**Background**
Fire brigades, harbour authorities and patrol services need a view from above for longer than small camera drones can give, and sometimes have to carry a sensor or a rescue item. They buy through dealers, a few aircraft at a time, and drive them to the job in a van. The product is a battery-powered industrial multi-rotor drone with a stabilised camera head.

**Goals**
- Hover for 1 hour with the camera, using at most 870 W from a 44.4 V supply.
- Carry a 5 kg payload in place of the camera, up to 300 mm high, with the aircraft standing on the ground.
- Weigh 10.5 kg at take-off with the camera.
- Land under control with full payload after losing any one rotor.
- Take a level landing at 1.5 m/s with full payload and no lasting bend.
- Let the camera look all round, straight down and 20° above the horizon, and hold its horizon in a 30° bank.
- Work in rain and sea air.

**Constraints**
- At most 2.6 m across the turning propellers.
- Breaks down without tools into pieces no longer than 1,150 mm, to fit the buyers' transport cases. Batteries and payloads also change without tools.
- The camera is one that buyers already own: 66 × 24 × 48 mm, 88 g, with a 24 mm lens that stands out 9 mm.
- 120 aircraft a year, at a factory cost of at most €8,000 each.
- The maker has machining, welding, printing, painting and electronics assembly in house, and regular suppliers of castings, extrusions, composites, mouldings, sheet work, springs, rubber, motors and circuit boards.

The designer's answer:

**What an hour aloft and a lost rotor ask**

I size the lift for 12 kg with the camera, my estimate for an airframe of metal and moulded plastic. That is 118 N, or about 20 N on each of six rotors, a count settled below. The camera head weighs about 0.7 kg and comes off for a payload, so the heaviest take-off is 12 − 0.7 + 5 = 16.3 kg, 160 N.

If one rotor stops, the opposite one must be throttled back to keep balance. Four then carry 160 / 4 = 40 N each. I design every arm for 50 N, which also gives 300 / 160 = 1.9 times the full weight for gusts.

**Six discs inside 2.6 m**

Four rotors could be 1,040 mm across within the limit, but a quadcopter can't balance on three. Eight fit at about 670 mm and survive a failure well, but need a third more arms, motors and controllers, which the cost aim won't bear.

Six 737 mm propellers on a 1,600 mm circle leave 800 − 737 = 63 mm between discs and span 2,337 mm. Their area is 2.56 m², so ideal hover power is 118 × √(118 / (2 × 1.225 × 2.56)) = 510 W. The 870 W allowed asks 59% overall efficiency, which large, slow propellers can reach.

Each is driven directly by a 100 rpm/V outrunner:

| Case | Thrust | Torque |
|---|---|---|
| Hover with camera | 20 N | about 0.67 N m |
| Full payload | 27 N | 0.9 N m |
| One rotor lost | 40 N | about 1.3 N m |
| Motor rating | – | 1.2 N m, 2 N m peak |

The lost-rotor case lies a little above the continuous rating, so it is for landing only. A gearbox would add wear and gain nothing at these speeds.

**Arms that come off by hand**

Folding arms keep their wires joined. But from a hinge at radius 240 mm to the far side of the motor's pod is about 618 mm, even with the propeller turned across, and the arm roots stand only 458 mm above ground, so the arms can't fold down beside the legs. I make them plug in.

A 32 mm spigot enters its socket by 48 mm, an M48 × 1.5 collar draws it home, and a coaxial connector mates inside. A key lies below on anticlockwise arms and above on clockwise ones, so an arm can't lock in a socket of the wrong hand. It enters 2 mm before the thread bites.

The tube is 6061, 38 × 0.7 mm, rolled upward to 16.5°. At its root, 50 N × 556 mm = 27.8 N m gives 27,800 / 751 = 37 MPa. Even tripled at the rivet hole, that is under half the yield strength. Six carbon tubes of this wall would save about 0.26 kg, but a curved laminate means hand lay-up 720 times a year. The cost aim decides for aluminium.

**A frame that spares the shell**

A load-bearing shell would need thick walls at six sockets and the payload mount. Instead, six milled root clamps stand between two 1.2 mm laser-cut aluminium plates, 41 mm apart. An arm's 50 N × 668 mm = 33.4 N m becomes a push and pull of about 790 N in the plates. The shell can then be 1.5 mm glass-filled nylon.

**Payload and landing**

At 1.5 m/s the aircraft brings ½ × 16.3 × 1.5² = 18 J. Rigid gear that gave 5 mm would see 2 × 18 / 0.005 = 7.2 kN. Four arched 22 × 1 mm legs in 7075 flex instead; I estimate that they stay elastic to 31 J, at about 12.7 g.

At that limit 5 kg pulls 5 × 9.81 × 12.7 / 4 = 156 N on each of four keyhole studs. The studs screw into two 6 mm aluminium rails, whose posts are bolted between the root clamps and the cross tubes that hold the legs. Neither payload nor landing load hangs on the nylon belly.

**A camera head that can look all round**

Pan turns endlessly through a slip ring. Roll travels 45° each way; tilt goes from 120° down to 30° up. Stops lie at most 5° beyond, so leads can't wind up.

The tilting mass is about 0.18 kg. The tilt motor's 0.08 N m would hold it with its centre 45 mm off the axis, and it sits well inside that. On roll, the tilt motor on the left offsets the camera on the right. Pan turns less than 0.6 kg at 70 mm, 0.003 kg m², so 0.12 N m reaches 120°/s within about 0.05 s. Four silicone mounts isolate the head.

**Power and leads**

Two bought 44.4 V, 10 Ah packs in parallel store 2 × 44.4 × 10 = 888 Wh, and 888 / 870 = 1.02 h. They stand on edge through a window in the upper plate. Two 22.2 V packs in series would store as much, but losing either one would stop every rotor, and the aircraft would fall. Each pack has its own 60 A switch, which lets no current back into it if it fails. On one pack, hover with full payload takes 870 × (16.3 / 12)^1.5 / 44.4 = 31 A, of the 50 A that the pack is rated for.

Both switches sit in one case and feed a power board with a 25 A fuse for each rotor, so a shorted controller takes out only its own arm.

Each arm carries two 14 AWG wires and a signal pair inside the tube to a controller in the pod. Ethernet, CAN and 12 V reach the camera's cradle through the hollow motor shafts, and a video encoder there makes the camera's 5 V. Four whip antennas hang at the rear of the belly, below frame and packs.

**Processes at 120 a year**

Pod halves and floors run at 720 of each, so moulds suit them. Bowl, shoulder, lid and camera hood make only 120 shots each, poor use of a tool, but moulding forms their lips, hinge lugs and antenna seats in one step. Their walls need draft, and the body parts at the arms' plane.

Flat plates are laser-cut, which needs no tooling. Sockets, spigots and collars are turned; the seats of arms and legs are anodised against salt air, with play left for the coating. Motors, controllers, propellers, packs, radios and camera motors are bought.

Against rain, the lid closes on foam, an O-ring seals each arm, spun caps overhang the pods and a hood covers the camera head.

**Assembly and service**

Rails and power board go into the bowl. The frame is built on the bench, with the flight board under it, and lowered in; then come the cross tubes, shoulder and radios. Leads are plugged through the open bay before the battery tray goes in. The tray carries no lead, so it lifts out to reach a fuse. Arms, gear and camera head are separate bench assemblies.

**Check against the brief**

- One hour's hover: missed in safe use: 61 minutes by calculation, to the last of the charge; 49 with a fifth in reserve. To be tested. The flight board warns the pilot and brings the aircraft home in time to land with that fifth left.
- 870 W at 44.4 V: the voltage is met; the power is an estimate with no margin, to be tested.
- 5 kg payload: met on thrust, 27 N a rotor at 0.9 N m.
- 300 mm payload height: met, 372 mm under the stud heads. The rear antennas hang beside that room.
- 10.5 kg: missed, at about 12 kg. This is the price of a metal and plastic airframe and of packs sized for the hour; carbon arm tubes alone would win back only 0.26 kg. The airframe must lose 1.5 kg; where, and at what cost, has to be worked out. Hover then takes 870 × (10.5 / 12)^1.5 = 712 W, and four fifths of the charge, 710 Wh, come to the hour with nothing to spare. As the 870 W is an estimate, a flight must show it.
- Lost rotor: thrust suffices, full control doesn't. With the opposite rotor idle too, the pair nearer the gap turns one way and the farther pair the other, so correcting tilt toward the gap also yaws the aircraft. A landing control that gives up heading, or tilted motor seats, must be worked out before release, then tested.
- 1.5 m/s landing: to be tested.
- Camera angles: met in level flight, 120° down and 30° up, and in a 30° bank with the view ahead, 45° of roll. Toward the bank's low side, 20° above the horizon takes 30 + 20 = 50° up: missed. The tilt's range and stop must grow by 20°, and the hood's front must be cut higher, or its edge hides the top of that view. The legs cross the level view to the sides, and the two longer antennas cross it to the rear. The flight board turns the aircraft with the pan, which keeps both out of the picture. Whether the skids' front ends and the front propellers show at its edges is still to be checked with the buyers' camera.
- Buyers' camera: met, its 24 × 48 mm section fits a 25 × 48.4 mm pocket, open to the right, and its 24 mm lens a 24.6 mm ring.
- Rain and sea air: to be tested.
- 2.6 m: met, 2,337 mm.
- 1,150 mm pieces: met. A skid with its plugs is 1,034 mm; an arm is 992 mm with its propeller turned in line.
- No tools: met, with collars, thumb screws, straps and hand plugs.
- €8,000: not costed; the parts list has to be priced before release. Rolled tube, flat laser-cut plates and bought drives serve it.

Two weak spots remain. The arms' first bending modes, estimated at 19 to 25 Hz, lie below the hover speed of 30 to 35 Hz, so the rotors pass them in run-up and fast descent; the propellers are bought balanced to 3 g mm. I estimate 3 N of shaking at resonance; a run-up test must show that arms and picture bear it. And if a pack fails, the other must carry every rotor. Whether one alone can land the full payload has to be tested.

Neither the lighter airframe nor the wider tilt is in the model that follows yet, and I hold back its release for the weight, the tilt, the landing control after a lost rotor and the price.

design.py (build123d, millimetres) builds the pieces and their assembly, and ends with product, the parts list, where each made piece names the folder of its shop programs. Its other words: bodies: what moves as one, the first standing still; joins: how the copies of a body hold; joints: a tree, each at 0 in the pose drawn; stops: copies that meet at the end of a range; cables: drawn only; order: each copy with the way it comes from, and how far; show: about six seconds of the product at work; carries: the load of its use; yearly: how many are made in a year; spec: the ratings, loads, sizes and flows of such a product; drives: what moves each axis; tools: tool points with their payload; balances: it walks, flies, swims or balances. Part 1 of 3:

FILE: design.py
"""Industrial hexacopter with its action-camera gimbal. The nose points to -y."""

import math
from functools import cache

from build123d import *


def sin(degrees):
    return math.sin(math.radians(degrees))


def cos(degrees):
    return math.cos(math.radians(degrees))


def tan(degrees):
    return math.tan(math.radians(degrees))


def circle_of(radius, count, first=0):
    """Evenly spaced points on a circle."""
    return [(radius * cos(first + 360 * k / count), radius * sin(first + 360 * k / count)) for k in range(count)]


def corners_of(x, y):
    return [(x, y), (-x, y), (-x, -y), (x, -y)]


def pair_of(x, y):
    return [(x, y), (-x, -y)]


def turned(points, bearing):
    return [(x * cos(bearing) - y * sin(bearing), x * sin(bearing) + y * cos(bearing)) for x, y in points]


UP = (Align.CENTER, Align.CENTER, Align.MIN)
DOWN = (Align.CENTER, Align.CENTER, Align.MAX)
FLIP = Rot(180, 0, 0)
ORIGIN = [(0, 0)]

# ---- Layout
WHEELBASE = 1600
ROTOR_R = WHEELBASE / 2
ARMS = 6
BEARINGS = [360 * k / ARMS for k in range(ARMS)]  # right, rear right, rear left, left, front left, front right
BLADE_ANGLES = [100, 149, 31, 84, 151, 27]
ARM_Z = 458  # arm roots, and the parting of the body
WEB_Z = 600  # motor seats
THIN, THICK, PLATE = 1.2, 2.5, 3
CLEAR_M2, CLEAR_M3, CLEAR_M4 = 2.4, 3.4, 4.5
WASHER_M3 = (3.2, 7, 0.5)  # ISO 7089
PIN_D, PIN_PRESS, PIN_SLIP, PIN_CLEAR, DOWEL_L = 3, 2.98, 3.02, 3.1, 6  # ISO 2338 dowels and 3 mm rivets: two reamed holes and a drilled one
PILOT, PILOT_DEPTH = 2.5, 11  # for 2.9 tapping screws in glass-filled nylon
BOND = 0.1  # glue line
HARD_COAT = 0.03  # hard anodising; half of it grows outward
DRAFT, SHUT_OFF = 1, 3  # of moulded walls, and of edges on which a mould's halves shut
CORNER_R, ROOT_R = 0.8, 0.4  # inside corners of the mouldings: between walls, and at the roots of ribs
DRILL_POINT = 0.3  # of the diameter, at 118 degrees

BODY_R, BODY_WALL = 166, 1.5
BOWL_ARC, BILGE_ARC, BELLY = 125, 50, -77
SHOULDER_ARC, RIM = 70, 47
COAMING_R, COAMING_TOP, HATCH_R = 141, 58, 128
STUB_D, STUB_END, STUB_BLEND = 50, 227, 14
LIP_T, LIP_H, LIP_ROOT, LIP_SWEEP = 1.1, 4, 24, 28  # locates the shoulder on the bowl
RIB_T, RIB_H, RIB_RING = 1.1, 3, 30  # a ring stiffens the belly between the rails
MOUNT_SQUARE, MOUNT_HOLE = 90, 5.5  # payload mount: each payload brings a shoe with four keyholes
MOUNT_AT = corners_of(MOUNT_SQUARE / 2, MOUNT_SQUARE / 2)
VENT_AT, BUTTON_AT, OUTLET_AT, LOCK_AT = (-82, -18), (82, -18), (0, 84), (0, -68)  # in the belly
GLAND_HOLE, DIMPLE_D, DIMPLE_DEPTH = 12.2, 3.4, 2.5
SPRUE_D, PAD_H = 5, 1.5  # the sprue is cut off at a pad in the middle of the belly, level with the lowest antenna seats
WEEP_AT, WEEP_D, POST_HOLE = corners_of(66, 66), 2, 9.5  # drains, and the ways of the rails' posts

# ---- Antennas: whips hang under the rear of the body, below frame and packs and outside the gimbal's sweep
WHIP_SEATS = [(34, 146, -69), (-34, 146, -69), (95, 75, BELLY - PAD_H), (-95, 75, BELLY - PAD_H)]  # video, data and both of the control link
WHIP_SEAT_D, WHIP_SEAT_TOP = 18, -30  # level bosses on the bilge
VIDEO_WHIP, DATA_WHIP, CONTROL_WHIP = 170, 160, 78
SMA_D, SMA_PITCH, SMA_HOLE, SMA_FLATS = 6.35, 0.706, 6.5, 8  # SMA bulkhead jack, 1/4-36
SMA_OUT, SMA_IN, SMA_NUT, SMA_GRIP = 9.5, 12, 1.8, 5

# ---- Lid
LID_R, LID_FOOT, LID_EDGE, LID_CROWN, LID_ROUND, LID_LEAN, LID_WALL = 148, RIM + 0.4, 70, 72, 16, 8, 1.6
SPINE_W, SPINE_TOP, SPINE_END, SPINE_SLOPE = 84, 78, 124, 40
DOME_D, DOME_Y, DOME_TOP, DOME_ROUND, DOME_LEAN, DOME_BLEND = 66, 52, 86, 7, 10, 2.5
HINGE_Y, HINGE_Z, HINGE_PIN, KNUCKLE_R, KNUCKLE_T, KNUCKLE_IN, KNUCKLE_PLAY, KNUCKLE_FOOT = 153, 52, 3, 4, 4, 3, 0.3, 20
HINGE_PIN_L, LID_OPEN = 22, 189.75  # the open lid lies on the rear arms' collars
CATCH_Z, CATCH_D, CATCH_PIN, CATCH_TRAVEL = 52.5, 6, 4, 3
CATCH_NOSE, CATCH_STEP, CATCH_OUT, CATCH_COLLAR = 2.8, 6, 8.7, -4  # from the coaming: the body's nose; the pin's step, tip and collar
CATCH_STEM, CATCH_SLOT, STRIKE_R = 2.4, 2.7, 145  # pressed flush, the pin's step is clear of the lid's strike and its stem leaves by a slot
RAMP_W, RAMP_H, RAMP_LAND = 7, 3.5, 0.5  # pushes the pin's step in as the lid shuts
GUIDE_PLAY, GUIDE_Z, GUIDE_H, GUIDE_LEAD = 0.3, 49, 17, 3  # two ribs centre the lid on the coaming
GASKET_IN, GASKET_OUT, GASKET_T, GASKET_SQUEEZE, BEAD_T = 129, 137, 6, 2, 1.2  # soft foam, 16 N all round: it follows the lid's flexing and pops it open
GNSS_Z, GNSS_PITCH, BOSS_D = 73, 38, 6.4
COMB_Y, COMB_Z, COMB_L, COMB_GAP = 104, 63, 8, 1.9  # grips the receiver's lead

# ---- Frame inside the body
CLAMP_X, CLAMP_L, CLAMP_W, CLAMP_H, CLAMP_SLIT, CLAMP_BORE = 132.4, 20, 50, 41, 2, 35  # one bolt each of four clamps stands in line with the mount's studs
CLAMP_BOLTS = corners_of(6, 21)
CLAMP_DOWELS, DOWEL_DEPTH = [(0, 0), (0, -21)], 7  # the first places the clamp on the floor plate and clocks the socket; the second only aims the clamp
DOWEL_SLOT = (4, 3.05)  # the second dowel's, in the floor plate: it points at the first, so their distance may stray by 0.5
CLAMP_EYES, CLAMP_EYE_D = corners_of(14.5, 16), 6
FRAME_HALF = CLAMP_H / 2
FRAME_R, FRAME_TIP, FRAME_ROUND = 145, 27, 8
BAY_W, BAY_L, BAY_ROUND = 146, 124, 6
WINDOW, WINDOW_ROUND = (201, 125), 10  # the packs stand up through the deck
DROP_X = 110  # where the arm wires pass the floor plate
EYE_R, EYE_D = 118, 18  # for 18 mm grommets
RADIOS = [(34, 80), (-34, 80), (0, -EYE_R)]  # video, data, control
RADIO_SIZE, RADIO_PITCH, RADIO_HOLE = (50, 30, 12), 58, 12
SWITCH_AT, SWITCH_SIZE, SWITCH_PITCH = (0, -84), (70, 34, 17), 78
XT90_SIZE, XT90_NOSE, XT90_POLES, XT90_Z = (10.5, 21, 20), (8, 18, 9), 11, 9.5  # the packs' XT90 plugs, and their level over the deck
PACK_SIZE, PACK_Y, PACK_ROUND = (195, 59, 75), 30, 4  # bare soft packs, on edge
TRAY_W, TRAY_L, TRAY_SIDE, TRAY_END, TRAY_H = 193.6, 117.6, 70, 60, 18
TRAY_SCREWS, CLINCH_HOLE, CUSHION_HOLE = corners_of(88, 46), 4.2, 8
TRAY_EYE_D, TRAY_EYE_PITCH, TRAY_EYES = 32, 38, (4, 3)
CUSHION_T, STRAP_X, STRAP_W, STRAP_T = 3, 52, 20, 1
RAIL_T, RAIL_H, RAIL_KNEE, RAIL_STRUT, RAIL_ROUND = 6, 8, 62, 6, 3  # two rails hang the payload on the root clamps
RAIL_BOSS, RAIL_NECK, RAIL_TAP = 12, 4, 10  # the bosses' height; the post above the strut; the threads in the post's ends
BRIDGE_FEET, BRIDGE_W, BRIDGE_EYE, BRIDGE_DROP, BRIDGE_ACCESS = corners_of(72, 72), 6, 11, 8, 6.5  # the flight board hangs on the floor plate, beside four clamps
BOARD_T = 1.6
POWER_SIZE, POWER_TURN, POWER_OUT_R, POWER_IN = (140, 122), 180, 62, (8, 52)  # it is turned so that its lugs lie under the battery switch
POWER_PORTS = {"flight": (0, -52), "gimbal": (-56, 24), "video": (56, 24)}
FLIGHT_SIZE, FLIGHT_AT, SOFT_MOUNT = 72, corners_of(31, 31), (8, 10)
FLIGHT_ESCS = [(30, 0), (17, 30), (-17, 30), (-30, 0), (-17, -30), (17, -30)]
FLIGHT_PORTS = {"gnss": (0, 30), "power": (0, -30), "gimbal": (30, 15), "button": (30, -15), "data": (-30, 15), "control": (-30, -15), "packs": (-6, 19)}

# ---- Arm joint: lengths from the socket's mouth, outward
MOUTH_X = 240
SPIGOT_D, SPIGOT_PLAY, SPIGOT_L = 32, 0.03 + 2 * HARD_COAT, 48  # 32 H7/g6 once both are hard anodised
SOCKET_D, SOCKET_L, SOCKET_BORE = CLAMP_BORE - 0.03 - HARD_COAT, 118, 32.5
SOCKET_PIN = PIN_SLIP + HARD_COAT  # for the clamp's dowel
THREAD_D, THREAD_PITCH, THREAD_L, RELIEF_D, RELIEF_L = 48, 1.5, 8, 45, 2.5  # M48 x 1.5
THREAD_PLAY = 0.2  # the socket's thread is cut so much under size: hard anodised, it is 6g, and the anodised collar spins on it by hand
LOCK_CORD, LOCK_BORE, LOCK_L, LAND_D, LAND_L = 2, 48.6, 3.5, 47.6, 1  # an O-ring in the relief keeps the collar from shaking loose
SEAT_D, SEAT_L = STUB_D - 2 * (BODY_WALL + BOND), 6.5  # bonded in the stub
HEAD_L = THREAD_L + RELIEF_L + LAND_L + SEAT_L
STOP_AT, STOP_D, STOP_LAND, STOP_RAMP = CLAMP_X + CLAMP_L / 2 - MOUTH_X, 37, 1.5, 3  # a shoulder stops the socket on its clamp
PLUG_D, PLUG_LAND, SOCKET_DEPTH = 24, 5, 54
BREATHER_AT, BREATHER_D = -49.5, 2.5  # inboard of the seal: the air before the spigot goes into the body
FLANGE_D, FLANGE_T, TAIL_L, TAIL_BORE, SPIGOT_BORE = 45.6, 4.5, 32, 33.6, 29
ORING_BORE, ORING_CORD, GLAND_D, GLAND_L, GLAND_EDGE = 31.5, 1.5, 34.4, 2.2, 0.3  # the seal lies in the socket's mouth, so the whole fit stays dry
KEY_L, KEY_DEPTH, KEY_R = 14, 11.5, 20  # pressed in the flange, it enters the socket 2 before the thread can bite
KEY_TURNS = [180 * (k % 2) for k in range(ARMS)]  # the key is below on anticlockwise arms and above on clockwise ones
COLLAR_D, COLLAR_L, COLLAR_LIP, COLLAR_BORE, COLLAR_EDGE = 55, 18, 2.5, 38.6, 1  # knurled
LEAD_IN = 0.5

ARM_D, ARM_WALL, ARM_LEVEL, ARM_ARC, ARM_RISE = 38, 0.7, 285, 950, 16.5
ARM_START = MOUTH_X + FLANGE_T
KNEE = (ARM_LEVEL + ARM_ARC * sin(ARM_RISE), ARM_ARC * (1 - cos(ARM_RISE)))
NECK_X, NECK_DEPTH = 680, 38
NECK_ROOM = 2  # before the seat's end: it takes the rolled tube's length, which strays by 1
NECK_RISE = KNEE[1] + (NECK_X - KNEE[0]) * tan(ARM_RISE)
ARM_RUN = (NECK_X - KNEE[0]) / cos(ARM_RISE) + NECK_DEPTH - NECK_ROOM
ROOT_RIVET_AT, ROOT_GRIP = 14, 2.4  # underneath, from the flange: it clocks the tube on the spigot and backs the bond

POD_WALL, POD_TOP = 1.4, 26
POD_OUTLINE = [(58.8, -110), (58.2, -70), (57.7, -48), (56.6, -23), (53.6, 2), (47.7, POD_TOP)]  # radius, height
NECK_ROWS = [(0, 20.2, 20.2, 20.2), (26, 20.6, 20.4, 20.5), (51, 22, 20.7, 21.3), (72, 26, 21.1, 23.2), (97, 34, 21.6, 27)]  # along, above, below, aside
NECK_BLEND, NECK_BORE = 14, 35
TONGUE_H, TONGUE_Z, LEDGE_W, LEDGE_Y = 2.5, (-48, 22), 14, 29
NECK = Plane((NECK_X - ROTOR_R, 0, ARM_Z + NECK_RISE - WEB_Z), (0, 1, 0), (cos(ARM_RISE), 0, sin(ARM_RISE)))
PEG_AT, PEG_D, PEG_L = 28, 4, 1.5  # a peg in each half enters the tube and clocks the pod
NECK_RIVET_AT, NECK_RIVET_TURNS, NECK_RIVET_R, NECK_GRIP = 9, (-50, -130), 20.3, 2.2  # underneath, one in each half
SOLE_Z, SOLE_SLOPE, SOLE_H, SOLE_ROUND = -74, 13, 4, 3.5
SOLE = Plane((0, 0, SOLE_Z), (cos(SOLE_SLOPE), 0, sin(SOLE_SLOPE)), (-sin(SOLE_SLOPE), 0, cos(SOLE_SLOPE)))
SOLE_LIP, SOLE_LIP_H, SOLE_PLAY, WELL_D = 1.3, 2.5, 0.2, 7.5
LOUVRES, LOUVRE_PITCH, LOUVRE_SIZE, DRAIN_AT, DRAIN_D = 5, 12, (3, 40), (-48, 0), 4
WEB_HUB_R, WEB_TIP_R, WEB_ARM_W, WEB_EYE = 27, 52, 13, 28
WEB_STOP = (WEB_TIP_R - WEB_ARM_W / 2) * cos(45) + WEB_ARM_W / 2 + 2 * BOND
WEB_PINS = [p for bearing in (45, -45) for p in turned([(47.5, 0)], bearing)]  # they centre the web in the pod and tie its halves together
POSTS, POST_L, ESC_FEET = pair_of(0, 38), 60, pair_of(0, 22)
ESC_SIZE, ESC_FOOT, ESC_EAR = (56, 30, 12), 3.5, 1.5

# ---- Rotor
MOTOR_D, MOTOR_H, MOTOR_BOLTS, SLOTS, MAGNETS = 87, 31.2, circle_of(20, 4, 45), 36, 42  # four M4 on 40
MOTOR_BEARING, MOTOR_BEARINGS_Z = (15, 24, 5), (4, 17)  # 6802
CAP_D, CAP_H, CAP_T, CAP_ROUND = 103, 9, 0.6, 3
CAP_EDGE = 0.2  # both edges of the rim are broken
PROP_D, HUB_D, HUB_H, HUB_PILOT, HUB_BOLTS = 737, 38, 13, 10, circle_of(11.5, 4, 45)  # 29 x 9.5 inch, four M3 on 23
HUB_PLAY = 0.02  # on the bell's pilot: it adds 1 g mm of unbalance at most
BLADE_Z, BLADE_CONE = 8.5, 0.7
BLADE_ROWS = [(12, -13, 13, 0, 8), (28, -14, 14, 6, 7.5), (45, -16, 15, 14, 7), (62, -23, 17, 20, 6.5), (82, -33, 19, 22, 6),
              (102, -43, 20, 21, 5.5), (125, -48, 21, 18, 5), (155, -49, 20, 15, 4.5), (190, -46, 19, 12, 4), (225, -42, 18, 10, 3.5),
              (262, -36, 16, 9, 3), (300, -29, 15, 8, 2.5), (335, -23, 13, 7, 2), (358, -18, 10, 6, 1.6),
              (PROP_D / 2, -14, 4, 6, 1.2)]  # radius, trailing edge, leading edge, pitch angle, thickness

CROSS_BOLT_X, LEG_Y = turned([(CLAMP_X + CLAMP_BOLTS[1][0], CLAMP_BOLTS[1][1])], BEARINGS[1])[0]  # each cross tube hangs on a bolt of two root clamps
LEG_Z, LEG_D, LEG_WALL = 394, 22, 1
LEG_BENDS = [(38, 245), (46, 415)]  # angle, radius
CROSS_D, CROSS_L, CROSS_BORE, LEG_IN, LEG_PLAY, LEG_SEAT_L = 26, 192, 22, 41, 0.3, 48
THUMB_X, THUMB_HOLE, NUT_ROOM = 86, 6.5, 2.5  # the thumb screw's shoulder passes the cross tube and lifts the leg toward a nut on its top
CROSS_ACCESS, CROSS_SEAT, POST_SEAT, LEG_POST = 8, 0.7, 10, 30
INSERT_D, INSERT_L, INSERT_BORE, INSERT_NOSE = LEG_D - 2 * (LEG_WALL + BOND), 45, 17, (22.2, 5)  # it backs the leg's wall past the cross tube's mouth
INSERT_CORE, INSERT_LAND = 12, 9  # at the thumb screw
# The leg sits as the ground levers it: on the top of the bore at the mouth, and with the insert's nose on the bottom.
LEG_AXIS = LEG_Z + LEG_PLAY / 2
LEG_TILT = math.degrees(math.atan((LEG_PLAY + (LEG_D - INSERT_NOSE[0]) / 2) / (LEG_IN + INSERT_NOSE[1] - 2 * LEAD_IN)))
LEG_POSTS, LEG_NUTS = corners_of(CROSS_BOLT_X, LEG_Y), corners_of(THUMB_X, LEG_Y)
SKID_D, SKID_WALL, SKID_L, SKID_Z, PLUG_OUT = 14, 0.7, 1024, 10, 5
TEE_D, TEE_FOOT, TEE_TOP, TEE_ROUND, TEE_DEPTH = 26, 9.5, 34, 8, 25
SLEEVE_D, SLEEVE_L = 16, 76
LEG_SLANT = sum(angle for angle, _ in LEG_BENDS) - LEG_TILT
_turns = [(-LEG_TILT, *LEG_BENDS[0]), (LEG_BENDS[0][0] - LEG_TILT, *LEG_BENDS[1])]
LEG_DROP = sum(r * (cos(a) - cos(a + b)) for a, b, r in _turns)
LEG_SHIN = (LEG_AXIS - LEG_DROP - SKID_Z) / sin(LEG_SLANT)
SKID_X = CROSS_L / 2 + sum(r * (sin(a + b) - sin(a)) for a, b, r in _turns) + LEG_SHIN * cos(LEG_SLANT)
LEG_FOOT = LEG_SHIN - (TEE_TOP - TEE_DEPTH)

# ---- Gimbal
BELLY_Z = ARM_Z + BELLY
STUD_COLLAR, STUD_NECK, STUD_HEAD, STUD_RELIEF, STUD_THREAD, STUD_SLOT = (9, 3), (4.8, 3.4), (8, 2), (2.3, 1.2), 8.2, 1  # diameter, length
STUD_SHOULDER = (5, BODY_WALL)  # it passes the belly and is tightened on the rail
KEYHOLE_D, KEYHOLE_W, KEYHOLE_L, SPOKE_W, TONGUE_W, SHOE_HUB, SHOE_EYE = 8.8, 5.1, 8, 16, 14, 52, 28
DAMPERS, DAMPER = corners_of(32, 32), (12, 15)
SHOE_Z = BELLY_Z - STUD_COLLAR[1] - STUD_NECK[1]
HANGER_Z = SHOE_Z - DAMPER[1] - THICK
SERVO_H = 20
PAN_SERVO, SMALL_SERVO = (47, 13, 16), (35, 7, 10)  # diameter, bore, radius of the four M3
RING_D, RING_STUB, RING_SCREWS = 12.5, 5, circle_of(9.5, 2, 45)
YOKE_Z = HANGER_Z - SERVO_H
TILT_Y, TILT_Z, YOKE_BACK = -24, 222, 44
YOKE_W, YOKE_FRONT, YOKE_LEG, YOKE_SIDE, YOKE_WING = 110, 34, 40, 46, 58
HOOD_SCREWS, CONTROL_SIZE, CONTROL_Z, CONTROL_PITCH, CABLE_HOLE = corners_of(42, 25), (40, 40, 7), -35, 32, 7
CAMERA_SIZE, CAMERA_X, LENS_AT, LENS_D, LENS_OUT = (66, 24, 48), 21, (34, 9), 24, 9
CRADLE_WALL, CRADLE_GAP, CRADLE_END, CRADLE_ROUND, LUG_W, LUG_H = 2, 8, 46, 3.5, 12, 7
CRADLE_WINDOW, CRADLE_WINDOW_X, CRADLE_EDGE, LUG_TAP = (17, 34), -11, 2, 8
SENSOR_SIZE, SENSOR_X, ENCODER_SIZE, ENCODER_X = (14, 3, 20), 5.5, (32, 7, 38), 30  # on the cradle's back
CRADLE_PLAY, CAMERA_PAD, PAD_GAP = 0.4, (12, 1.5, 16), 1  # a foam pad presses the camera against the lens clamp
POCKET_DEPTH = CAMERA_SIZE[1] + PAD_GAP
CRADLE_LEFT = CAMERA_X - CAMERA_SIZE[0] / 2 - CRADLE_GAP - THICK
LUG_Z = -CAMERA_SIZE[2] / 2 - LUG_H / 2
ROLL_ARM_W, ROLL_ARM_X, ROLL_ARM_Y = 32, CRADLE_LEFT - SERVO_H, YOKE_BACK - SERVO_H - TILT_Y
ROLL_RANGE, TILT_RANGE, OVERRUN = (-45, 45), (-120, 30), 5  # the end stops lie at most so far beyond the controller's ranges
STOP_PIN, STUD_L, TILT_STOP_R, EAR_W, ROLL_EAR, TILT_EAR = (5, 22), 4, 21, 6, 27, 24  # two hexagon spacers meet the roll arm's upper edges and ears
ROLL_STOP = (0, (ROLL_ARM_W + STOP_PIN[0]) / 2 / cos(ROLL_RANGE[1] + OVERRUN))
TILT_STOP_TURN = math.degrees(math.asin((ROLL_ARM_W + STOP_PIN[0]) / 2 / TILT_STOP_R)) + TILT_RANGE[1] + OVERRUN
TILT_STOP = turned([(TILT_STOP_R, 0)], TILT_STOP_TURN)[0]
TILT_EAR_TURN = TILT_STOP_TURN - TILT_RANGE[0] + OVERRUN + math.degrees(math.asin((EAR_W + STOP_PIN[0]) / 2 / TILT_STOP_R))
RING_CLAMP_D, RING_CLAMP_H, TAIL_T, TAIL_R = 37, 6, 4, 4
HOOD_W, HOOD_H, HOOD_CORNER, HOOD_EDGE, HOOD_WALL = 183, 140, 24, 5, 1.2
HOOD_L, HOOD_EYE, EYE_LIP, SKIRT = 118, 52, 3, 124
NOTCH_LEFT, NOTCH_RIGHT, NOTCH_TOP, NOTCH_ROUND, LOBE_ROUND = -5, 77, 55, 8, 32  # the notch's sides at half height; they lean by SHUT_OFF


# ======== Shared features

def half_section(points):
    """A closed outline of (radius, height) points, to revolve about Z."""
    with BuildSketch(Plane.XZ) as section:
        with BuildLine():
            Polyline(*points, close=True)
        make_face()
    return section.sketch


def bore(diameter, places, depth, plane=Plane.XY):
    """Flat-bottomed holes down from a plane, in the part that is being built."""
    for x, y in places:
        with Locations(plane * Pos(x, y)):
            Cylinder(diameter / 2, depth, align=DOWN, mode=Mode.SUBTRACT)


def blind(diameter, places, depth, plane=Plane.XY):
    """Drilled holes down from a plane, so deep to the drill's point."""
    cone = DRILL_POINT * diameter
    bore(diameter, places, depth - cone, plane)
    for x, y in places:
        with Locations(plane * Pos(x, y, -depth)):
            Cone(0, diameter / 2, cone, align=UP, mode=Mode.SUBTRACT)


def radial(frame, along, turn, radius):
    """A plane that touches a cylinder round a frame's Z axis, and looks outward."""
    return Plane(frame.location * Pos(0, 0, along) * Rot(0, 0, turn) * Pos(radius, 0, 0) * Rot(0, 90, 0))


def inside_corners(part):
    """The edges at which two faces of a part meet in a sharp hollow."""
    normals, corners = {}, ShapeList()
    for face in part.faces():
        for edge in face.edges():
            normal = face.normal_at(edge @ 0.5)
            if edge in normals and normal.cross(normals[edge]).dot(edge % 0.5) < -sin(15):
                corners.append(edge)
            normals[edge] = normal
    return corners


def flange(plane, width, height, thickness, round_end=False):
    """A flange folded on a radius of one thickness. The plane's origin is the sheet's lower edge, its x points outward and its y up."""
    with BuildPart() as fold:
        with BuildSketch(plane):
            with Locations((0, 2 * thickness)):
                Circle(2 * thickness)
                Circle(thickness, mode=Mode.SUBTRACT)
            Rectangle(2 * thickness, 2 * thickness, align=Align.MIN, mode=Mode.INTERSECT)
            with Locations((thickness, 2 * thickness)):
                Rectangle(thickness, height - 2 * thickness, align=Align.MIN)
        extrude(amount=width / 2, both=True)
        if round_end:
            with BuildSketch(Plane(plane.from_local_coords((thickness, height, 0)), z_dir=plane.x_dir)):
                Circle(width / 2)
            extrude(amount=thickness)
    return fold.part


# ======== Body

def with_stubs(barrel, inset, spin=0):
    """Blends the six arm stubs into a body of revolution."""
    with BuildPart() as hull:
        add(barrel.rotate(Axis.Z, 180 / ARMS))
        with PolarLocations(COAMING_R, ARMS):
            with Locations(Rot(0, 90, spin)):
                Cylinder(STUB_D / 2 - inset, STUB_END - COAMING_R + inset, align=UP)
        fillet(hull.edges(Select.NEW), STUB_BLEND + inset)
    return hull.part


@cache
def bowl_skin(inset=0):
    """The lower body as a solid, so far inside its outer face. It runs on above the parting."""
    centre = BODY_R - BOWL_ARC
    turn = math.degrees(math.asin((-BELLY - BILGE_ARC) / (BOWL_ARC - BILGE_ARC)))
    x, z = centre + (BOWL_ARC - inset) * cos(turn), (BOWL_ARC - inset) * sin(turn)
    flat = centre + (BOWL_ARC - BILGE_ARC) * cos(turn)
    with BuildPart() as barrel:
        with BuildSketch(Plane.XZ):
            with BuildLine():
                ThreePointArc((x, z), (BODY_R - inset, 0), (x, -z))
                RadiusArc((x, -z), (flat, BELLY + inset), BILGE_ARC - inset)
                Polyline((flat, BELLY + inset), (0, BELLY + inset), (0, z), (x, z))
            make_face()
        revolve(axis=Axis.Z)
    with BuildPart() as skin:
        add(with_stubs(barrel.part, inset, 180))
        for x, y, z in WHIP_SEATS:
            with Locations((x, y, z + inset)):
                r, height = WHIP_SEAT_D / 2 - inset, WHIP_SEAT_TOP - z - inset
                Cone(r, r + height * tan(1.5 * DRAFT), height, rotation=(0, 0, 90), align=UP)
        r, fall = CROSS_D / 2 + BOND + inset, CROSS_D
        x, z = r * cos(3 * DRAFT), r * sin(3 * DRAFT)
        foot = x + (fall + z) * tan(3 * DRAFT)
        with BuildSketch(*[Plane.YZ.shift_origin((0, y, LEG_Z - ARM_Z - BOND)) for y in (-LEG_Y, LEG_Y)]):  # channels for the cross tubes
            with BuildLine():
                ThreePointArc((-x, z), (0, r), (x, z))
                Polyline((x, z), (foot, -fall), (-foot, -fall), (-x, z))
            make_face()
        extrude(amount=BODY_R, both=True, mode=Mode.SUBTRACT)
        with Locations(*[(x, y, LEG_Z - ARM_Z + CROSS_D / 2 + NUT_ROOM + inset) for x, y in LEG_NUTS]):  # pockets for the legs' nuts
            r, depth = CROSS_ACCESS / 2 + inset, CROSS_D / 2
            Cone(r + depth * tan(DRAFT), r, depth, align=DOWN, mode=Mode.SUBTRACT)
    return skin.part


@cache
def shoulder_skin(inset=0):
    """The upper body with its coaming as a solid. It runs on below the parting."""
    ledge, top, wall = RIM - inset, COAMING_TOP - inset, COAMING_R - inset
    x = BODY_R - SHOULDER_ARC + math.sqrt((SHOULDER_ARC - inset) ** 2 - ledge ** 2)
    rim, foot, head = (x, ledge), (wall, ledge), (wall - (top - ledge) * tan(DRAFT), top)
    with BuildPart() as barrel:
        with BuildSketch(Plane.XZ) as section:
            with BuildLine():
                ThreePointArc((x, -ledge), (BODY_R - inset, 0), rim)
                Polyline(rim, foot, head, (0, top), (0, -ledge), (x, -ledge))
            make_face()
            for corner in [head, rim] if inset else [head]:  # outside, the rim stays crisp
                fillet(section.vertices().sort_by_distance(corner)[0], CORNER_R + BODY_WALL - inset)
            fillet(section.vertices().sort_by_distance(foot)[0], CORNER_R + inset)
        revolve(axis=Axis.Z)
    return with_stubs(barrel.part, inset)


def make_bowl():
    floor = BELLY + BODY_WALL
    with BuildPart() as bowl:
        add(bowl_skin())
        add(bowl_skin(BODY_WALL), mode=Mode.SUBTRACT)
        split(bisect_by=Plane.XY, keep=Keep.BOTTOM)
        fillet([edge for edge in inside_corners(bowl) if edge.length > 1.5 * CROSS_D or edge.geom_type == GeomType.CIRCLE], CORNER_R)  # channels, antennas' seats and the floors of the nuts' pockets
        out = BODY_R - BODY_WALL - 2 * BOND
        lip = half_section([(out - LIP_T, LIP_H), (out - 0.1, LIP_H), (out, 0), (out + LIP_T, 0), (out + 0.5, -LIP_ROOT / 2), (out - LIP_T - LIP_ROOT * tan(DRAFT), -LIP_ROOT)])
        for bearing in BEARINGS:
            revolve(lip.rotate(Axis.Z, bearing + (360 / ARMS - LIP_SWEEP) / 2), Axis.Z, LIP_SWEEP)
        with BuildSketch(Plane.XY.offset(floor)):
            Circle(RIB_RING + RIB_T / 2)
            Circle(RIB_RING - RIB_T / 2, mode=Mode.SUBTRACT)
        extrude(amount=RIB_H)
        with Locations((*LOCK_AT, floor)):
            Cone(DIMPLE_D / 2 + BODY_WALL + 0.1, DIMPLE_D / 2 + BODY_WALL, DIMPLE_DEPTH, align=UP)
        fillet(inside_corners(bowl).filter_by_position(Axis.Z, floor - BOND, floor + BOND), ROOT_R)
        with BuildSketch(Plane.XY.offset(BELLY).reverse()):  # the sprue's pad
            Circle(SPRUE_D / 2 + 0.3)
        extrude(amount=PAD_H, taper=5 * DRAFT)
        bore(POST_HOLE, LEG_POSTS, CROSS_D, Plane.XY.offset(LEG_Z - ARM_Z + CROSS_D))
        for diameter, places in (MOUNT_HOLE, MOUNT_AT), (GLAND_HOLE, [VENT_AT, BUTTON_AT, OUTLET_AT]), (WEEP_D, WEEP_AT):
            bore(diameter, places, BODY_WALL, Plane.XY.offset(floor))
        for x, y, z in WHIP_SEATS:
            bore(SMA_HOLE, [(x, y)], BODY_WALL, Plane.XY.offset(z + BODY_WALL))
        with Locations((*LOCK_AT, BELLY)):  # takes the tip of the gimbal's thumb screw
            Cone(DIMPLE_D / 2 + 0.1, DIMPLE_D / 2, DIMPLE_DEPTH, align=UP, mode=Mode.SUBTRACT)
    return bowl.part


HINGE = Plane((0, HINGE_Y, HINGE_Z), (0, 1, 0), (1, 0, 0))
CATCH = Plane((0, -COAMING_R, CATCH_Z), (1, 0, 0), (0, -1, 0))
KNUCKLE_OUT = KNUCKLE_IN + KNUCKLE_T + KNUCKLE_PLAY


def make_shoulder(drilled=True):
    with BuildPart() as shoulder:
        add(shoulder_skin())
        split(bisect_by=Plane.XY, keep=Keep.TOP)
        with BuildPart():  # hinge lugs, drafted on all four sides
            with BuildSketch(HINGE):
                Circle(KNUCKLE_R)
                Polygon((-KNUCKLE_R, 0), (-KNUCKLE_R - 0.3, -KNUCKLE_FOOT), (KNUCKLE_R + 0.5, -KNUCKLE_FOOT), (KNUCKLE_R, 0), align=None)
            extrude(amount=2 * KNUCKLE_OUT, both=True)
            with BuildSketch(Plane.XZ):
                with Locations(*[(x, HINGE_Z) for x, _ in pair_of(KNUCKLE_OUT + KNUCKLE_T / 2, 0)]):
                    Trapezoid(KNUCKLE_T + 2 * KNUCKLE_FOOT * tan(0.6 * DRAFT), 2 * KNUCKLE_FOOT, 90 - 0.6 * DRAFT)
            extrude(amount=-BODY_R, mode=Mode.INTERSECT)
        add(shoulder_skin(BODY_WALL), mode=Mode.SUBTRACT)
        fillet([edge for edge in inside_corners(shoulder) if edge.length > 2 * KNUCKLE_T], ROOT_R)  # both sides of each lug
        bore(2 * HATCH_R, [(0, 0)], 2 * BODY_WALL, Plane.XY.offset(COAMING_TOP))
        with BuildSketch(Plane.XY.offset(COAMING_TOP - BODY_WALL).reverse()):  # second bearing wall of the catch
            with Locations(Plane.XY.reverse().to_local_coords(Vector(0, -HATCH_R - 2))):
                Rectangle(2 * CATCH_D, 2)
        extrude(amount=COAMING_TOP - RIM - 1, taper=DRAFT)
        fillet(inside_corners(shoulder).filter_by_position(Axis.Z, RIM, COAMING_TOP), ROOT_R)
        if drilled:
            bore(HINGE_PIN, [(0, 0)], 40, HINGE.offset(20))
            bore(CATCH_D, [(0, 0)], 20, CATCH.offset(2))
    return shoulder.part


@cache
def lid_skin(inset=0):
    """The lid as a solid: skirt, crown, spine and antenna dome."""
    foot, r = LID_FOOT - inset, LID_R - inset / cos(LID_LEAN) + inset * tan(LID_LEAN)
    edge = LID_EDGE - inset
    with BuildPart() as skin:
        with BuildSketch(Plane.XZ) as section:
            Polygon((0, foot), (r, foot), (r - (edge - foot) * tan(LID_LEAN), edge), (0, LID_CROWN - inset), align=None)
            fillet(section.vertices().sort_by(Axis.X)[-2], LID_ROUND - inset)
        revolve(axis=Axis.Z)
        with BuildPart() as spine:
            with BuildSketch(Plane.XZ):
                with BuildLine():
                    arc = TangentArc((0, SPINE_TOP - inset), (SPINE_END, edge), tangent=(1, 0))
                    Polyline(arc @ 1, (0, edge), arc @ 0)
                make_face()
            revolve(axis=Axis.Z)
            with BuildSketch(Plane.XZ):
                with Locations((0, edge)):
                    half = SPINE_W / 2 - inset * tan(SPINE_SLOPE / 2)
                    Polygon((-half, 0), (half, 0), (0, half * tan(SPINE_SLOPE)), align=None)
            extrude(amount=LID_R, both=True, mode=Mode.INTERSECT)
        with BuildPart() as dome:
            with Locations((0, DOME_Y, edge)):
                r = DOME_D / 2 - inset
                Cone(r, r - (DOME_TOP - LID_EDGE) * tan(DOME_LEAN), DOME_TOP - LID_EDGE, align=UP)
            fillet(dome.edges().sort_by(Axis.Z)[-1], DOME_ROUND - inset)
        fillet(skin.edges(Select.NEW), DOME_BLEND + inset)
    return skin.part


GNSS_SCREWS = [(x, DOME_Y) for x, _ in pair_of(GNSS_PITCH / 2, 0)]


def catch_slot():
    """The way of the catch pin's stem, from the lid's edge to its hole."""
    with BuildPart() as slot:
        with BuildSketch(CATCH):
            height = CATCH_Z - LID_FOOT
            with Locations((0, -height / 2)):
                Trapezoid(CATCH_SLOT + 2 * height * tan(DRAFT), height, 90 - DRAFT)
        extrude(amount=LID_R - COAMING_R + 1)
    return slot.part


def knuckle_outline():
    with BuildSketch() as outline:
        Circle(KNUCKLE_R)
        Rectangle(2 * KNUCKLE_R, 2 * KNUCKLE_R, align=(Align.MAX, Align.CENTER))
    return outline.sketch


def make_lid(drilled=True):
    with BuildPart() as lid:
        add(lid_skin())
        with BuildSketch(HINGE.offset(KNUCKLE_IN), HINGE.offset(-KNUCKLE_IN - KNUCKLE_T)):
            add(knuckle_outline())
        extrude(amount=KNUCKLE_T)
        add(lid_skin(LID_WALL), mode=Mode.SUBTRACT)
        fillet(inside_corners(lid).filter_by_position(Axis.Z, LID_EDGE - LID_WALL, SPINE_TOP), CORNER_R)  # along the spine
        fillet(inside_corners(lid).filter_by_position(Axis.Y, COAMING_R, HINGE_Y), LID_WALL / 4)  # round the knuckles
        r, tip, root = (GASKET_IN + GASKET_OUT) / 2, COAMING_TOP + GASKET_T - GASKET_SQUEEZE, LID_EDGE - LID_WALL / 2
        revolve(half_section([(r - BEAD_T / 2, tip), (r + BEAD_T / 2, tip), (r + BEAD_T / 2 + 0.07, root), (r - BEAD_T / 2 - 0.07, root)]), Axis.Z)
        fillet(lid.edges(Select.NEW), ROOT_R)
        with Locations(*[(x, y, GNSS_Z) for x, y in GNSS_SCREWS]):
            Cone(BOSS_D / 2 - 0.2, BOSS_D / 2, DOME_TOP - LID_WALL / 2 - GNSS_Z, align=UP)
            fillet(lid.edges(Select.NEW), ROOT_R)
            Cone(PILOT / 2 + 0.05, PILOT / 2 - 0.07, PILOT_DEPTH, align=UP, mode=Mode.SUBTRACT)
        with BuildSketch(Plane.XY.offset(COMB_Z)):
            with Locations(*[(x, COMB_Y) for x, _ in pair_of((COMB_GAP + RIB_T) / 2, 0)]):
                Rectangle(RIB_T, COMB_L)
        extrude(amount=LID_EDGE + 1 - COMB_Z, taper=-0.6 * DRAFT)
        with BuildPart() as guides:
            with BuildSketch(Plane.XY.offset(GUIDE_Z)):
                with PolarLocations(COAMING_R + GUIDE_PLAY, 2):
                    Rectangle(LID_R - COAMING_R, RIB_T, align=(Align.MIN, Align.CENTER))
            extrude(amount=GUIDE_H, taper=-0.6 * DRAFT)
            chamfer(guides.edges().group_by(Axis.Z)[0].sort_by_distance((0, 0, GUIDE_Z)).filter_by(Axis.Y)[:2], GUIDE_LEAD)
            with BuildSketch(Plane.XY.offset(LID_FOOT)):  # the catch's strike
                with Locations((0, -STRIKE_R)):
                    Rectangle(RAMP_W - 1, LID_R - STRIKE_R, align=(Align.CENTER, Align.MAX))
            extrude(amount=GUIDE_H, taper=-0.6 * DRAFT)
            add(lid_skin(LID_WALL / 2), mode=Mode.INTERSECT)
        with BuildSketch(Plane.YZ):
            mouth = RAMP_LAND - LID_R
            Polygon((mouth, LID_FOOT), (-2 * STRIKE_R - mouth, LID_FOOT), (-2 * STRIKE_R - mouth, LID_FOOT + 2 * RAMP_H), align=None)
        extrude(amount=RAMP_W / 2, both=True, mode=Mode.SUBTRACT)
        add(catch_slot(), mode=Mode.SUBTRACT)
        if drilled:
            bore(HINGE_PIN + 0.2, [(0, 0)], 20, HINGE.offset(10))
            bore(CATCH_PIN + 0.2, [(0, 0)], 8, CATCH.offset(10))
    return lid.part


def make_gasket():
    with BuildPart() as gasket:
        with BuildSketch():
            Circle(GASKET_OUT)
            Circle(GASKET_IN, mode=Mode.SUBTRACT)
        extrude(amount=GASKET_T)
    return gasket.part


# ======== Frame

FRAME_BOLTS = [p for bearing in BEARINGS for p in turned([(CLAMP_X + x, y) for x, y in CLAMP_BOLTS], bearing)]
FRAME_NUTS = [p for p in FRAME_BOLTS if all(math.dist(p, post) > 1 for post in LEG_POSTS)]  # the rails' posts take the other four bolts
FRAME_DOWELS = [p for bearing in BEARINGS for p in turned([(CLAMP_X + x, y) for x, y in CLAMP_DOWELS], bearing)]
DOWEL_HOLES, DOWEL_SLOTS = FRAME_DOWELS[0::2], [Pos(*place) * Rot(0, 0, bearing + 90) for place, bearing in zip(FRAME_DOWELS[1::2], BEARINGS)]
DECK_EYES = [(0, EYE_R)]  # the lid's lead passes at the rear
FLOOR_EYES = circle_of(DROP_X, ARMS) + RADIOS + DECK_EYES + [SWITCH_AT]
RADIO_SCREWS = [(x + dx, y) for x, y in RADIOS for dx, _ in pair_of(RADIO_PITCH / 2, 0)]
SWITCH_SCREWS = [(SWITCH_AT[0] + dx, SWITCH_AT[1]) for dx, _ in pair_of(SWITCH_PITCH / 2, 0)]
DECK_NUTS = RADIO_SCREWS + SWITCH_SCREWS


def frame_outline():
    """What floor plate and deck share: the outline and the clamp bolts."""
    with BuildSketch() as plate:
        Polygon(*[p for bearing in BEARINGS for p in turned([(FRAME_R, -FRAME_TIP), (FRAME_R, FRAME_TIP)], bearing)], align=None)
        fillet(plate.vertices(), FRAME_ROUND)
        with Locations(*FRAME_BOLTS):
            Circle(CLEAR_M3 / 2, mode=Mode.SUBTRACT)
    return plate.sketch


def make_floor_plate(milled=True):
    with BuildPart() as plate:
        with BuildSketch():
            add(frame_outline())
            RectangleRounded(BAY_W, BAY_L, BAY_ROUND, mode=Mode.SUBTRACT)
            if milled:
                with Locations(*DOWEL_SLOTS):
                    SlotOverall(*DOWEL_SLOT, mode=Mode.SUBTRACT)
        extrude(amount=THIN)
        for diameter, places in (EYE_D, FLOOR_EYES), (CLEAR_M3, BRIDGE_FEET), (CLINCH_HOLE, TRAY_SCREWS + FRAME_NUTS), (PIN_SLIP, DOWEL_HOLES):
            bore(diameter, places, THIN, Plane.XY.offset(THIN))
    return plate.part


def make_deck():
    with BuildPart() as deck:
        with BuildSketch():
            add(frame_outline())
            RectangleRounded(*WINDOW, WINDOW_ROUND, mode=Mode.SUBTRACT)
        extrude(amount=THIN)
        for diameter, places in (EYE_D, DECK_EYES + [SWITCH_AT]), (RADIO_HOLE, RADIOS), (BRIDGE_ACCESS, BRIDGE_FEET), (CLINCH_HOLE, DECK_NUTS):
            bore(diameter, places, THIN, Plane.XY.offset(THIN))
    return deck.part


CLAMP_FOOT = Plane((0, 0, -FRAME_HALF), (-1, 0, 0), (0, 0, -1))


def make_root_clamp():
    """A slit block that turns the arm's moment into a push on the deck and a pull on the floor plate; the socket's axis is X."""
    with BuildPart() as clamp:
        with BuildSketch(Plane.YZ):
            Rectangle(CLAMP_W, CLAMP_H)
            Circle(CLAMP_BORE / 2, mode=Mode.SUBTRACT)
        extrude(amount=CLAMP_L / 2, both=True)
        chamfer(clamp.edges().filter_by(GeomType.CIRCLE).sort_by(Axis.X)[-1], LEAD_IN)
        Box(CLAMP_L, CLAMP_W, CLAMP_SLIT, align=(Align.CENTER, Align.MIN, Align.CENTER), mode=Mode.SUBTRACT)
        bore(CLEAR_M3, CLAMP_BOLTS, CLAMP_H, Plane.XY.offset(FRAME_HALF))
        bore(CLAMP_EYE_D, CLAMP_EYES, CLAMP_L, Plane.YZ.offset(CLAMP_L / 2))
        blind(PIN_PRESS, CLAMP_DOWELS, DOWEL_DEPTH, CLAMP_FOOT)
    return clamp.part


RAIL_TOP = -FRAME_HALF - THIN - BELLY - BODY_WALL
RAIL_STUDS, RAIL_POSTS = pair_of(0, MOUNT_SQUARE / 2), pair_of(0, LEG_Y)
POST_ENDS = [Plane.XY.offset(RAIL_TOP), Plane.XY.offset(RAIL_TOP - LEG_POST).reverse()]


def make_payload_rail(drilled=True):
    """A chord on the belly, z = 0, takes two studs and the power board. Struts hang it on two posts, each bolted between a root clamp and a cross tube."""
    side, neck = LEG_Y - RAIL_T / 2, RAIL_TOP - RAIL_NECK
    slope = (neck - RAIL_H) / (side - RAIL_KNEE)
    under = neck - RAIL_STRUT * math.hypot(1, slope)
    with BuildPart() as rail:
        with BuildSketch(Plane.YZ) as profile:
            Polygon((0, 0), (side - under / slope, 0), (side, under), (side, RAIL_TOP - LEG_POST), (side + RAIL_T, RAIL_TOP - LEG_POST), (side + RAIL_T, RAIL_TOP),
                    (side, RAIL_TOP), (side, neck), (RAIL_KNEE, RAIL_H), (0, RAIL_H), align=None)
            fillet([profile.vertices().sort_by_distance(corner)[0] for corner in ((side, under), (RAIL_KNEE, RAIL_H), (side - under / slope, 0))], RAIL_ROUND)
            with Locations((MOUNT_SQUARE / 2, RAIL_H)):
                Trapezoid(RAIL_T + 2 * (RAIL_BOSS - RAIL_H), RAIL_BOSS - RAIL_H, 45, align=(Align.CENTER, Align.MIN))
            mirror(about=Plane.YZ)
        extrude(amount=RAIL_T / 2, both=True)
        if drilled:
            bore(3, RAIL_STUDS, RAIL_BOSS, Plane.XY.offset(RAIL_BOSS))
            for end in POST_ENDS:
                bore(3, RAIL_POSTS, RAIL_TAP, end)
                blind(2.5, RAIL_POSTS, RAIL_TAP + 2, end)
    return rail.part


def make_sensor_bridge():
    """A cross that leaves the flight board's plugs and the fuses open from above."""
    with BuildPart() as bridge:
        with BuildSketch() as plan:
            for bearing in 45, 135:
                Rectangle(2 * math.hypot(*BRIDGE_FEET[0]), BRIDGE_W, rotation=bearing)
            with Locations(*BRIDGE_FEET, *FLIGHT_AT):
                Circle(BRIDGE_EYE / 2)
            fillet(plan.vertices().sort_by_distance((0, 0))[:4], BRIDGE_W)
        extrude(amount=PLATE)
        for diameter, places in (CLINCH_HOLE, BRIDGE_FEET), (CLEAR_M3, FLIGHT_AT):
            bore(diameter, places, PLATE, Plane.XY.offset(PLATE))
    return bridge.part

def tray_floor(inset=0, screw_hole=CLEAR_M3):
    with BuildSketch() as floor:
        RectangleRounded(TRAY_W - 2 * inset, TRAY_L - 2 * inset, BAY_ROUND)
        with GridLocations(TRAY_EYE_PITCH, TRAY_EYE_PITCH, *TRAY_EYES):
            Circle(TRAY_EYE_D / 2, mode=Mode.SUBTRACT)
        with Locations(*TRAY_SCREWS):
            Circle(screw_hole / 2, mode=Mode.SUBTRACT)
    return floor.sketch


def make_battery_tray():
    with BuildPart() as tray:
        extrude(tray_floor(), THIN)
        for bearing, reach, width in (0, TRAY_W, TRAY_END), (90, TRAY_L, TRAY_SIDE), (180, TRAY_W, TRAY_END), (270, TRAY_L, TRAY_SIDE):
            add(flange(Plane.XZ.shift_origin((reach / 2, 0, 0)), width, TRAY_H, THIN).rotate(Axis.Z, bearing))
    return tray.part


def make_cushion():
    with BuildPart() as cushion:
        extrude(tray_floor(1, CUSHION_HOLE), CUSHION_T)
    return cushion.part


def make_power_board():
    with BuildPart() as board:
        with BuildSketch():
            RectangleRounded(*POWER_SIZE, BAY_ROUND)
        extrude(amount=BOARD_T)
        bore(3.2, MOUNT_AT, BOARD_T, Plane.XY.offset(BOARD_T))
    return board.part


def make_flight_board():
    with BuildPart() as board:
        with BuildSketch():
            RectangleRounded(FLIGHT_SIZE, FLIGHT_SIZE, BAY_ROUND / 2)
        extrude(amount=BOARD_T)
        bore(3.2, FLIGHT_AT, BOARD_T, Plane.XY.offset(BOARD_T))
    return board.part


# ======== Arm joint: Z points outward along the arm

SOCKET_CLOCKS = [radial(Plane.XY, CLAMP_X - MOUTH_X, turn, SOCKET_D / 2) for turn in (0, 180)]  # for the clamp's dowel, with the key below or above
BREATHERS = [radial(Plane.XY, BREATHER_AT, turn, SOCKET_D / 2) for turn in (90, 270)]


def make_socket():
    land = -THREAD_L - RELIEF_L
    with BuildPart() as socket:
        revolve(half_section([
            (GLAND_D / 2 + GLAND_EDGE, 0), (THREAD_D / 2 - 1, 0), (THREAD_D / 2, -1), (THREAD_D / 2, -THREAD_L),
            (RELIEF_D / 2, -THREAD_L), (RELIEF_D / 2, land), (LAND_D / 2, land), (LAND_D / 2, SEAT_L - HEAD_L), (SEAT_D / 2, SEAT_L - HEAD_L), (SEAT_D / 2, -HEAD_L),
            (SOCKET_D / 2 + 2, -HEAD_L), (SOCKET_D / 2, -HEAD_L - 2), (SOCKET_D / 2, STOP_AT + STOP_LAND + STOP_RAMP), (STOP_D / 2, STOP_AT + STOP_LAND), (STOP_D / 2, STOP_AT),
            (SOCKET_D / 2, STOP_AT), (SOCKET_D / 2, LEAD_IN - SOCKET_L), (SOCKET_D / 2 - LEAD_IN, -SOCKET_L), (SOCKET_BORE / 2, -SOCKET_L),
            (SOCKET_BORE / 2, -SOCKET_DEPTH - PLUG_LAND), (PLUG_D / 2, -SOCKET_DEPTH - PLUG_LAND), (PLUG_D / 2, -SOCKET_DEPTH),
            (SPIGOT_D / 2, -SOCKET_DEPTH), (SPIGOT_D / 2, -GLAND_L - LEAD_IN), (SPIGOT_D / 2 + GLAND_EDGE, -GLAND_L), (GLAND_D / 2, -GLAND_L), (GLAND_D / 2, -LEAD_IN)]), Axis.Z)
        blind(PIN_CLEAR, [(KEY_R, 0)], KEY_DEPTH)
        for diameter, faces in (SOCKET_PIN, SOCKET_CLOCKS), (BREATHER_D, BREATHERS):
            for face in faces:
                bore(diameter, ORIGIN, PIN_D, face)
    return socket.part


TAIL_D = ARM_D - 2 * (ARM_WALL + BOND)
SPIGOT_CLOCKS = [radial(Plane.XY, FLANGE_T + ROOT_RIVET_AT, turn, TAIL_D / 2) for turn in (0, 180)]  # for the tube's rivet, with the key below or above


def make_spigot():
    nose, end = (SPIGOT_D - SPIGOT_PLAY) / 2, FLANGE_T + TAIL_L
    with BuildPart() as spigot:
        revolve(half_section([
            (PLUG_D / 2, -SPIGOT_L), (nose - LEAD_IN, -SPIGOT_L), (nose, 3 * LEAD_IN - SPIGOT_L),
            (nose, 0), (FLANGE_D / 2, 0), (FLANGE_D / 2, FLANGE_T), (TAIL_D / 2, FLANGE_T), (TAIL_D / 2, end - LEAD_IN), (TAIL_D / 2 - LEAD_IN, end),
            (TAIL_BORE / 2, end), (TAIL_BORE / 2, 2 * FLANGE_T), (SPIGOT_BORE / 2, FLANGE_T), (SPIGOT_BORE / 2, PLUG_LAND - SPIGOT_L), (PLUG_D / 2, PLUG_LAND - SPIGOT_L)]), Axis.Z)
        bore(PIN_PRESS, [(KEY_R, 0)], FLANGE_T, Plane.XY.offset(FLANGE_T))
        for face in SPIGOT_CLOCKS:
            bore(PIN_CLEAR, ORIGIN, PIN_D, face)
    return spigot.part


COLLAR_TOP = FLANGE_T + COLLAR_LIP
COLLAR_FOOT = COLLAR_TOP - COLLAR_L
COLLAR_RELIEF = THREAD_D + 0.5


def make_collar():
    with BuildPart() as collar:
        revolve(half_section([
            (THREAD_D / 2, COLLAR_FOOT + LOCK_L), (LOCK_BORE / 2, COLLAR_FOOT + LOCK_L), (LOCK_BORE / 2, COLLAR_FOOT + 2 * LEAD_IN), (LOCK_BORE / 2 + LEAD_IN, COLLAR_FOOT),
            (COLLAR_D / 2, COLLAR_FOOT), (COLLAR_D / 2, COLLAR_TOP), (COLLAR_BORE / 2, COLLAR_TOP),
            (COLLAR_BORE / 2, FLANGE_T), (COLLAR_RELIEF / 2, FLANGE_T), (COLLAR_RELIEF / 2, 0), (THREAD_D / 2, 0)]), Axis.Z)
        chamfer(collar.edges().filter_by(GeomType.CIRCLE).group_by(SortBy.RADIUS)[-1], COLLAR_EDGE)
    return collar.part


def bent_tube(diameter, wall, first, bends, last):
    """A tube that starts along X, runs straight, bends in the XZ plane (up, if the angle is positive) and runs straight again."""
    with BuildPart() as tube:
        with BuildSketch(Plane.YZ):
            Circle(diameter / 2)
            Circle(diameter / 2 - wall, mode=Mode.SUBTRACT)
        with BuildLine(Plane.XZ):
            Line((0, 0), (first, 0))
            x, z, heading = first, 0, 0
            for angle, radius in bends:
                r = math.copysign(radius, angle)
                end = (x + r * (sin(heading + angle) - sin(heading)), z + r * (cos(heading) - cos(heading + angle)))
                RadiusArc((x, z), end, -r)
                (x, z), heading = end, heading + angle
            PolarLine((x, z), last, heading)
        sweep()
    return tube.part


TUBE_NECK = Plane((NECK_X - ARM_START, 0, NECK_RISE), NECK.x_dir, NECK.z_dir)
ROOT_RIVET = radial(Plane.YZ, ROOT_RIVET_AT, -90, ARM_D / 2)
TUBE_RIVETS = [ROOT_RIVET, *[radial(TUBE_NECK, NECK_RIVET_AT, turn, ARM_D / 2) for turn in NECK_RIVET_TURNS]]
TUBE_PEGS = [radial(TUBE_NECK, PEG_AT, turn, ARM_D / 2) for turn in (0, 180)]


def make_arm_tube():
    with BuildPart() as tube:
        add(bent_tube(ARM_D, ARM_WALL, ARM_LEVEL - ARM_START, [(ARM_RISE, ARM_ARC)], ARM_RUN))
        for diameter, faces in (PIN_CLEAR, TUBE_RIVETS), (PEG_D + BOND, TUBE_PEGS):
            for face in faces:
                bore(diameter, ORIGIN, PIN_D, face.offset(BOND))
    return tube.part


# ======== Pod and rotor

@cache
def drum(inset=0):
    """The pod's body of revolution, so far inside its outer face."""
    with BuildPart() as body:
        with BuildSketch(Plane.XZ):
            with BuildLine():
                side = Spline(*[(r - inset, z) for r, z in POD_OUTLINE])
                Polyline(side @ 1, (0, POD_TOP), (0, POD_OUTLINE[0][1]), side @ 0)
            make_face()
        revolve(axis=Axis.Z)
    return body.part


@cache
def pod_skin(inset=0):
    """The pod with its neck as a solid. Inside the outer face the neck runs on past its mouth."""
    with BuildPart() as skin:
        add(drum(inset))
        for along, above, below, aside in NECK_ROWS:
            with BuildSketch(NECK.offset(along or -inset)):
                with Locations((0, (above - below) / 2)):
                    Ellipse((above + below) / 2 - inset, aside - inset, rotation=90)
        loft()
        fillet(skin.edges(Select.NEW), NECK_BLEND + inset)
    return skin.part


@cache
def pod_half():
    """The half on +Y, with the tube's seat and peg and the web's pockets."""
    seat = ARM_D / 2 + BOND
    with BuildPart() as half:
        add(pod_skin())
        with BuildPart(mode=Mode.SUBTRACT):  # the room, less what stands in it
            add(pod_skin(POD_WALL))
            with Locations(NECK.offset(NECK_DEPTH + POD_WALL)):  # the tube's seat and stop
                Cylinder(0.6 * ARM_D, 2 * NECK_DEPTH, align=DOWN, mode=Mode.SUBTRACT)
            for side in 1, -1:  # pockets for the web's tips
                with BuildPart(mode=Mode.SUBTRACT):
                    for reach, height, taper, mode in (RIB_T, 2 * RIB_T, -DRAFT, Mode.ADD), (0, 0, 0.7 * DRAFT, Mode.SUBTRACT):
                        with BuildSketch(Plane.XZ.offset(-LEDGE_Y).reverse()):
                            width = LEDGE_W if reach else 2 * LEDGE_W
                            with Locations((side * (WEB_STOP + reach - width / 2), PLATE / 2)):
                                Rectangle(width, PLATE + 4 * BOND + height)
                        extrude(amount=2 * LEDGE_W, taper=taper, mode=mode)
        with Locations(NECK.offset(NECK_DEPTH)):
            Cylinder(seat, 2 * NECK_DEPTH, align=DOWN, mode=Mode.SUBTRACT)
            Cylinder(NECK_BORE / 2, 4 * POD_WALL, mode=Mode.SUBTRACT)
        with Locations(radial(NECK, PEG_AT, 0, seat - PEG_L)):
            Cone(PEG_D / 2 - LEAD_IN, PEG_D / 2, LEAD_IN, align=UP)
            with Locations((0, 0, LEAD_IN)):
                Cylinder(PEG_D / 2, PEG_L, align=UP)
        split(bisect_by=SOLE.offset(SOLE_H), keep=Keep.TOP)
        split(bisect_by=Plane.XZ, keep=Keep.BOTTOM)
        fillet([edge for edge in inside_corners(half) if edge.length > ARM_D], CORNER_R)  # both sides of the tube's stop
        fillet([edge for edge in inside_corners(half) if edge.length > LEDGE_W], ROOT_R)  # where the web's pockets meet the wall
    return half.part


def pod_band(outer, inner):
    """A strip of the pod's outward section, between two depths under its face."""
    with BuildSketch(Plane.XZ) as band:
        with BuildLine():
            a, b = (Spline(*[(r - inset, z) for r, z in POD_OUTLINE]) for inset in (outer, inner))
            Line(a @ 0, b @ 0)
            Line(a @ 1, b @ 1)
        make_face()
        with Locations((0, TONGUE_Z[0])):
            Rectangle(ROTOR_R, TONGUE_Z[1] - TONGUE_Z[0], align=Align.MIN, mode=Mode.INTERSECT)
    return band.sketch


NECK_RIVETS = [radial(NECK, NECK_RIVET_AT, turn, NECK_RIVET_R) for turn in NECK_RIVET_TURNS]
LEDGE_FOOT = Plane((0, 0, -PLATE - 2), (1, 0, 0), (0, 0, -1))
LEDGE_PINS = [(x, -y) for x, y in WEB_PINS]  # as seen from below


def drill_pod(side):
    """The holes of one half, for its rivet and the web's pin."""
    bore(PIN_CLEAR, ORIGIN, PIN_D, NECK_RIVETS[side].offset(LEAD_IN))
    bore(PIN_CLEAR, [LEDGE_PINS[side]], PLATE + 4, LEDGE_FOOT)


def make_pod_left(drilled=True):
    inside = POD_WALL + 2 * BOND
    with BuildPart() as half:
        extrude(pod_band(0, inside + RIB_T), LEDGE_Y, dir=(-sin(DRAFT), cos(DRAFT), 0))
        add(drum(POD_WALL / 2), mode=Mode.INTERSECT)
        add(pod_half())
        extrude(pod_band(inside, inside + RIB_T), TONGUE_H, dir=(0, -1, 0))  # the tongue locates the other half
        if drilled:
            drill_pod(0)
    return half.part


def make_pod_right(drilled=True):
    with BuildPart() as half:
        add(pod_half().mirror(Plane.XZ))
        if drilled:
            drill_pod(1)
    return half.part


POST_FOOT = -PLATE - POST_L


def make_pod_floor():
    lip = POD_WALL + SOLE_PLAY
    with BuildPart() as floor:
        add(drum())
        split(bisect_by=SOLE, keep=Keep.TOP)
        fillet(floor.faces().sort_by(Axis.Z)[0].edges(), SOLE_ROUND)
        split(bisect_by=SOLE.offset(SOLE_H), keep=Keep.BOTTOM)
        with BuildPart():
            add(drum(lip))
            split(bisect_by=SOLE.offset(SOLE_H), keep=Keep.TOP)
            split(bisect_by=SOLE.offset(SOLE_H + SOLE_LIP_H), keep=Keep.BOTTOM)
        with BuildPart(mode=Mode.SUBTRACT):
            with Locations((0, 0, SOLE_Z)):
                r = POD_OUTLINE[2][0] - lip - SOLE_LIP - 0.1
                Cone(r - 25 * tan(DRAFT / 2), r + 25 * tan(DRAFT / 2), 50)
            split(bisect_by=SOLE.offset(POD_WALL), keep=Keep.TOP)
        with BuildPart():  # wells for the two screws
            with Locations(*[(x, y, POST_FOOT) for x, y in POSTS]):
                Cone(WELL_D / 2 + POD_WALL + 0.3, WELL_D / 2 + POD_WALL, 15, align=DOWN)
            split(bisect_by=SOLE.offset(POD_WALL / 2), keep=Keep.TOP)
        with Locations(*[(x, y, POST_FOOT - POD_WALL) for x, y in POSTS]):
            Cone(WELL_D / 2 + 0.3, WELL_D / 2, 15, align=DOWN, mode=Mode.SUBTRACT)
        bore(CLEAR_M3, POSTS, 2 * POD_WALL, Plane.XY.offset(POST_FOOT))
        with BuildSketch(Plane.XY.offset(SOLE_Z)):  # cooling slots and drain
            with GridLocations(LOUVRE_PITCH, 0, LOUVRES, 1):
                SlotOverall(LOUVRE_SIZE[1], LOUVRE_SIZE[0], rotation=90)
            with Locations(DRAIN_AT):
                Circle(DRAIN_D / 2)
        extrude(amount=15, both=True, mode=Mode.SUBTRACT)
    return floor.part
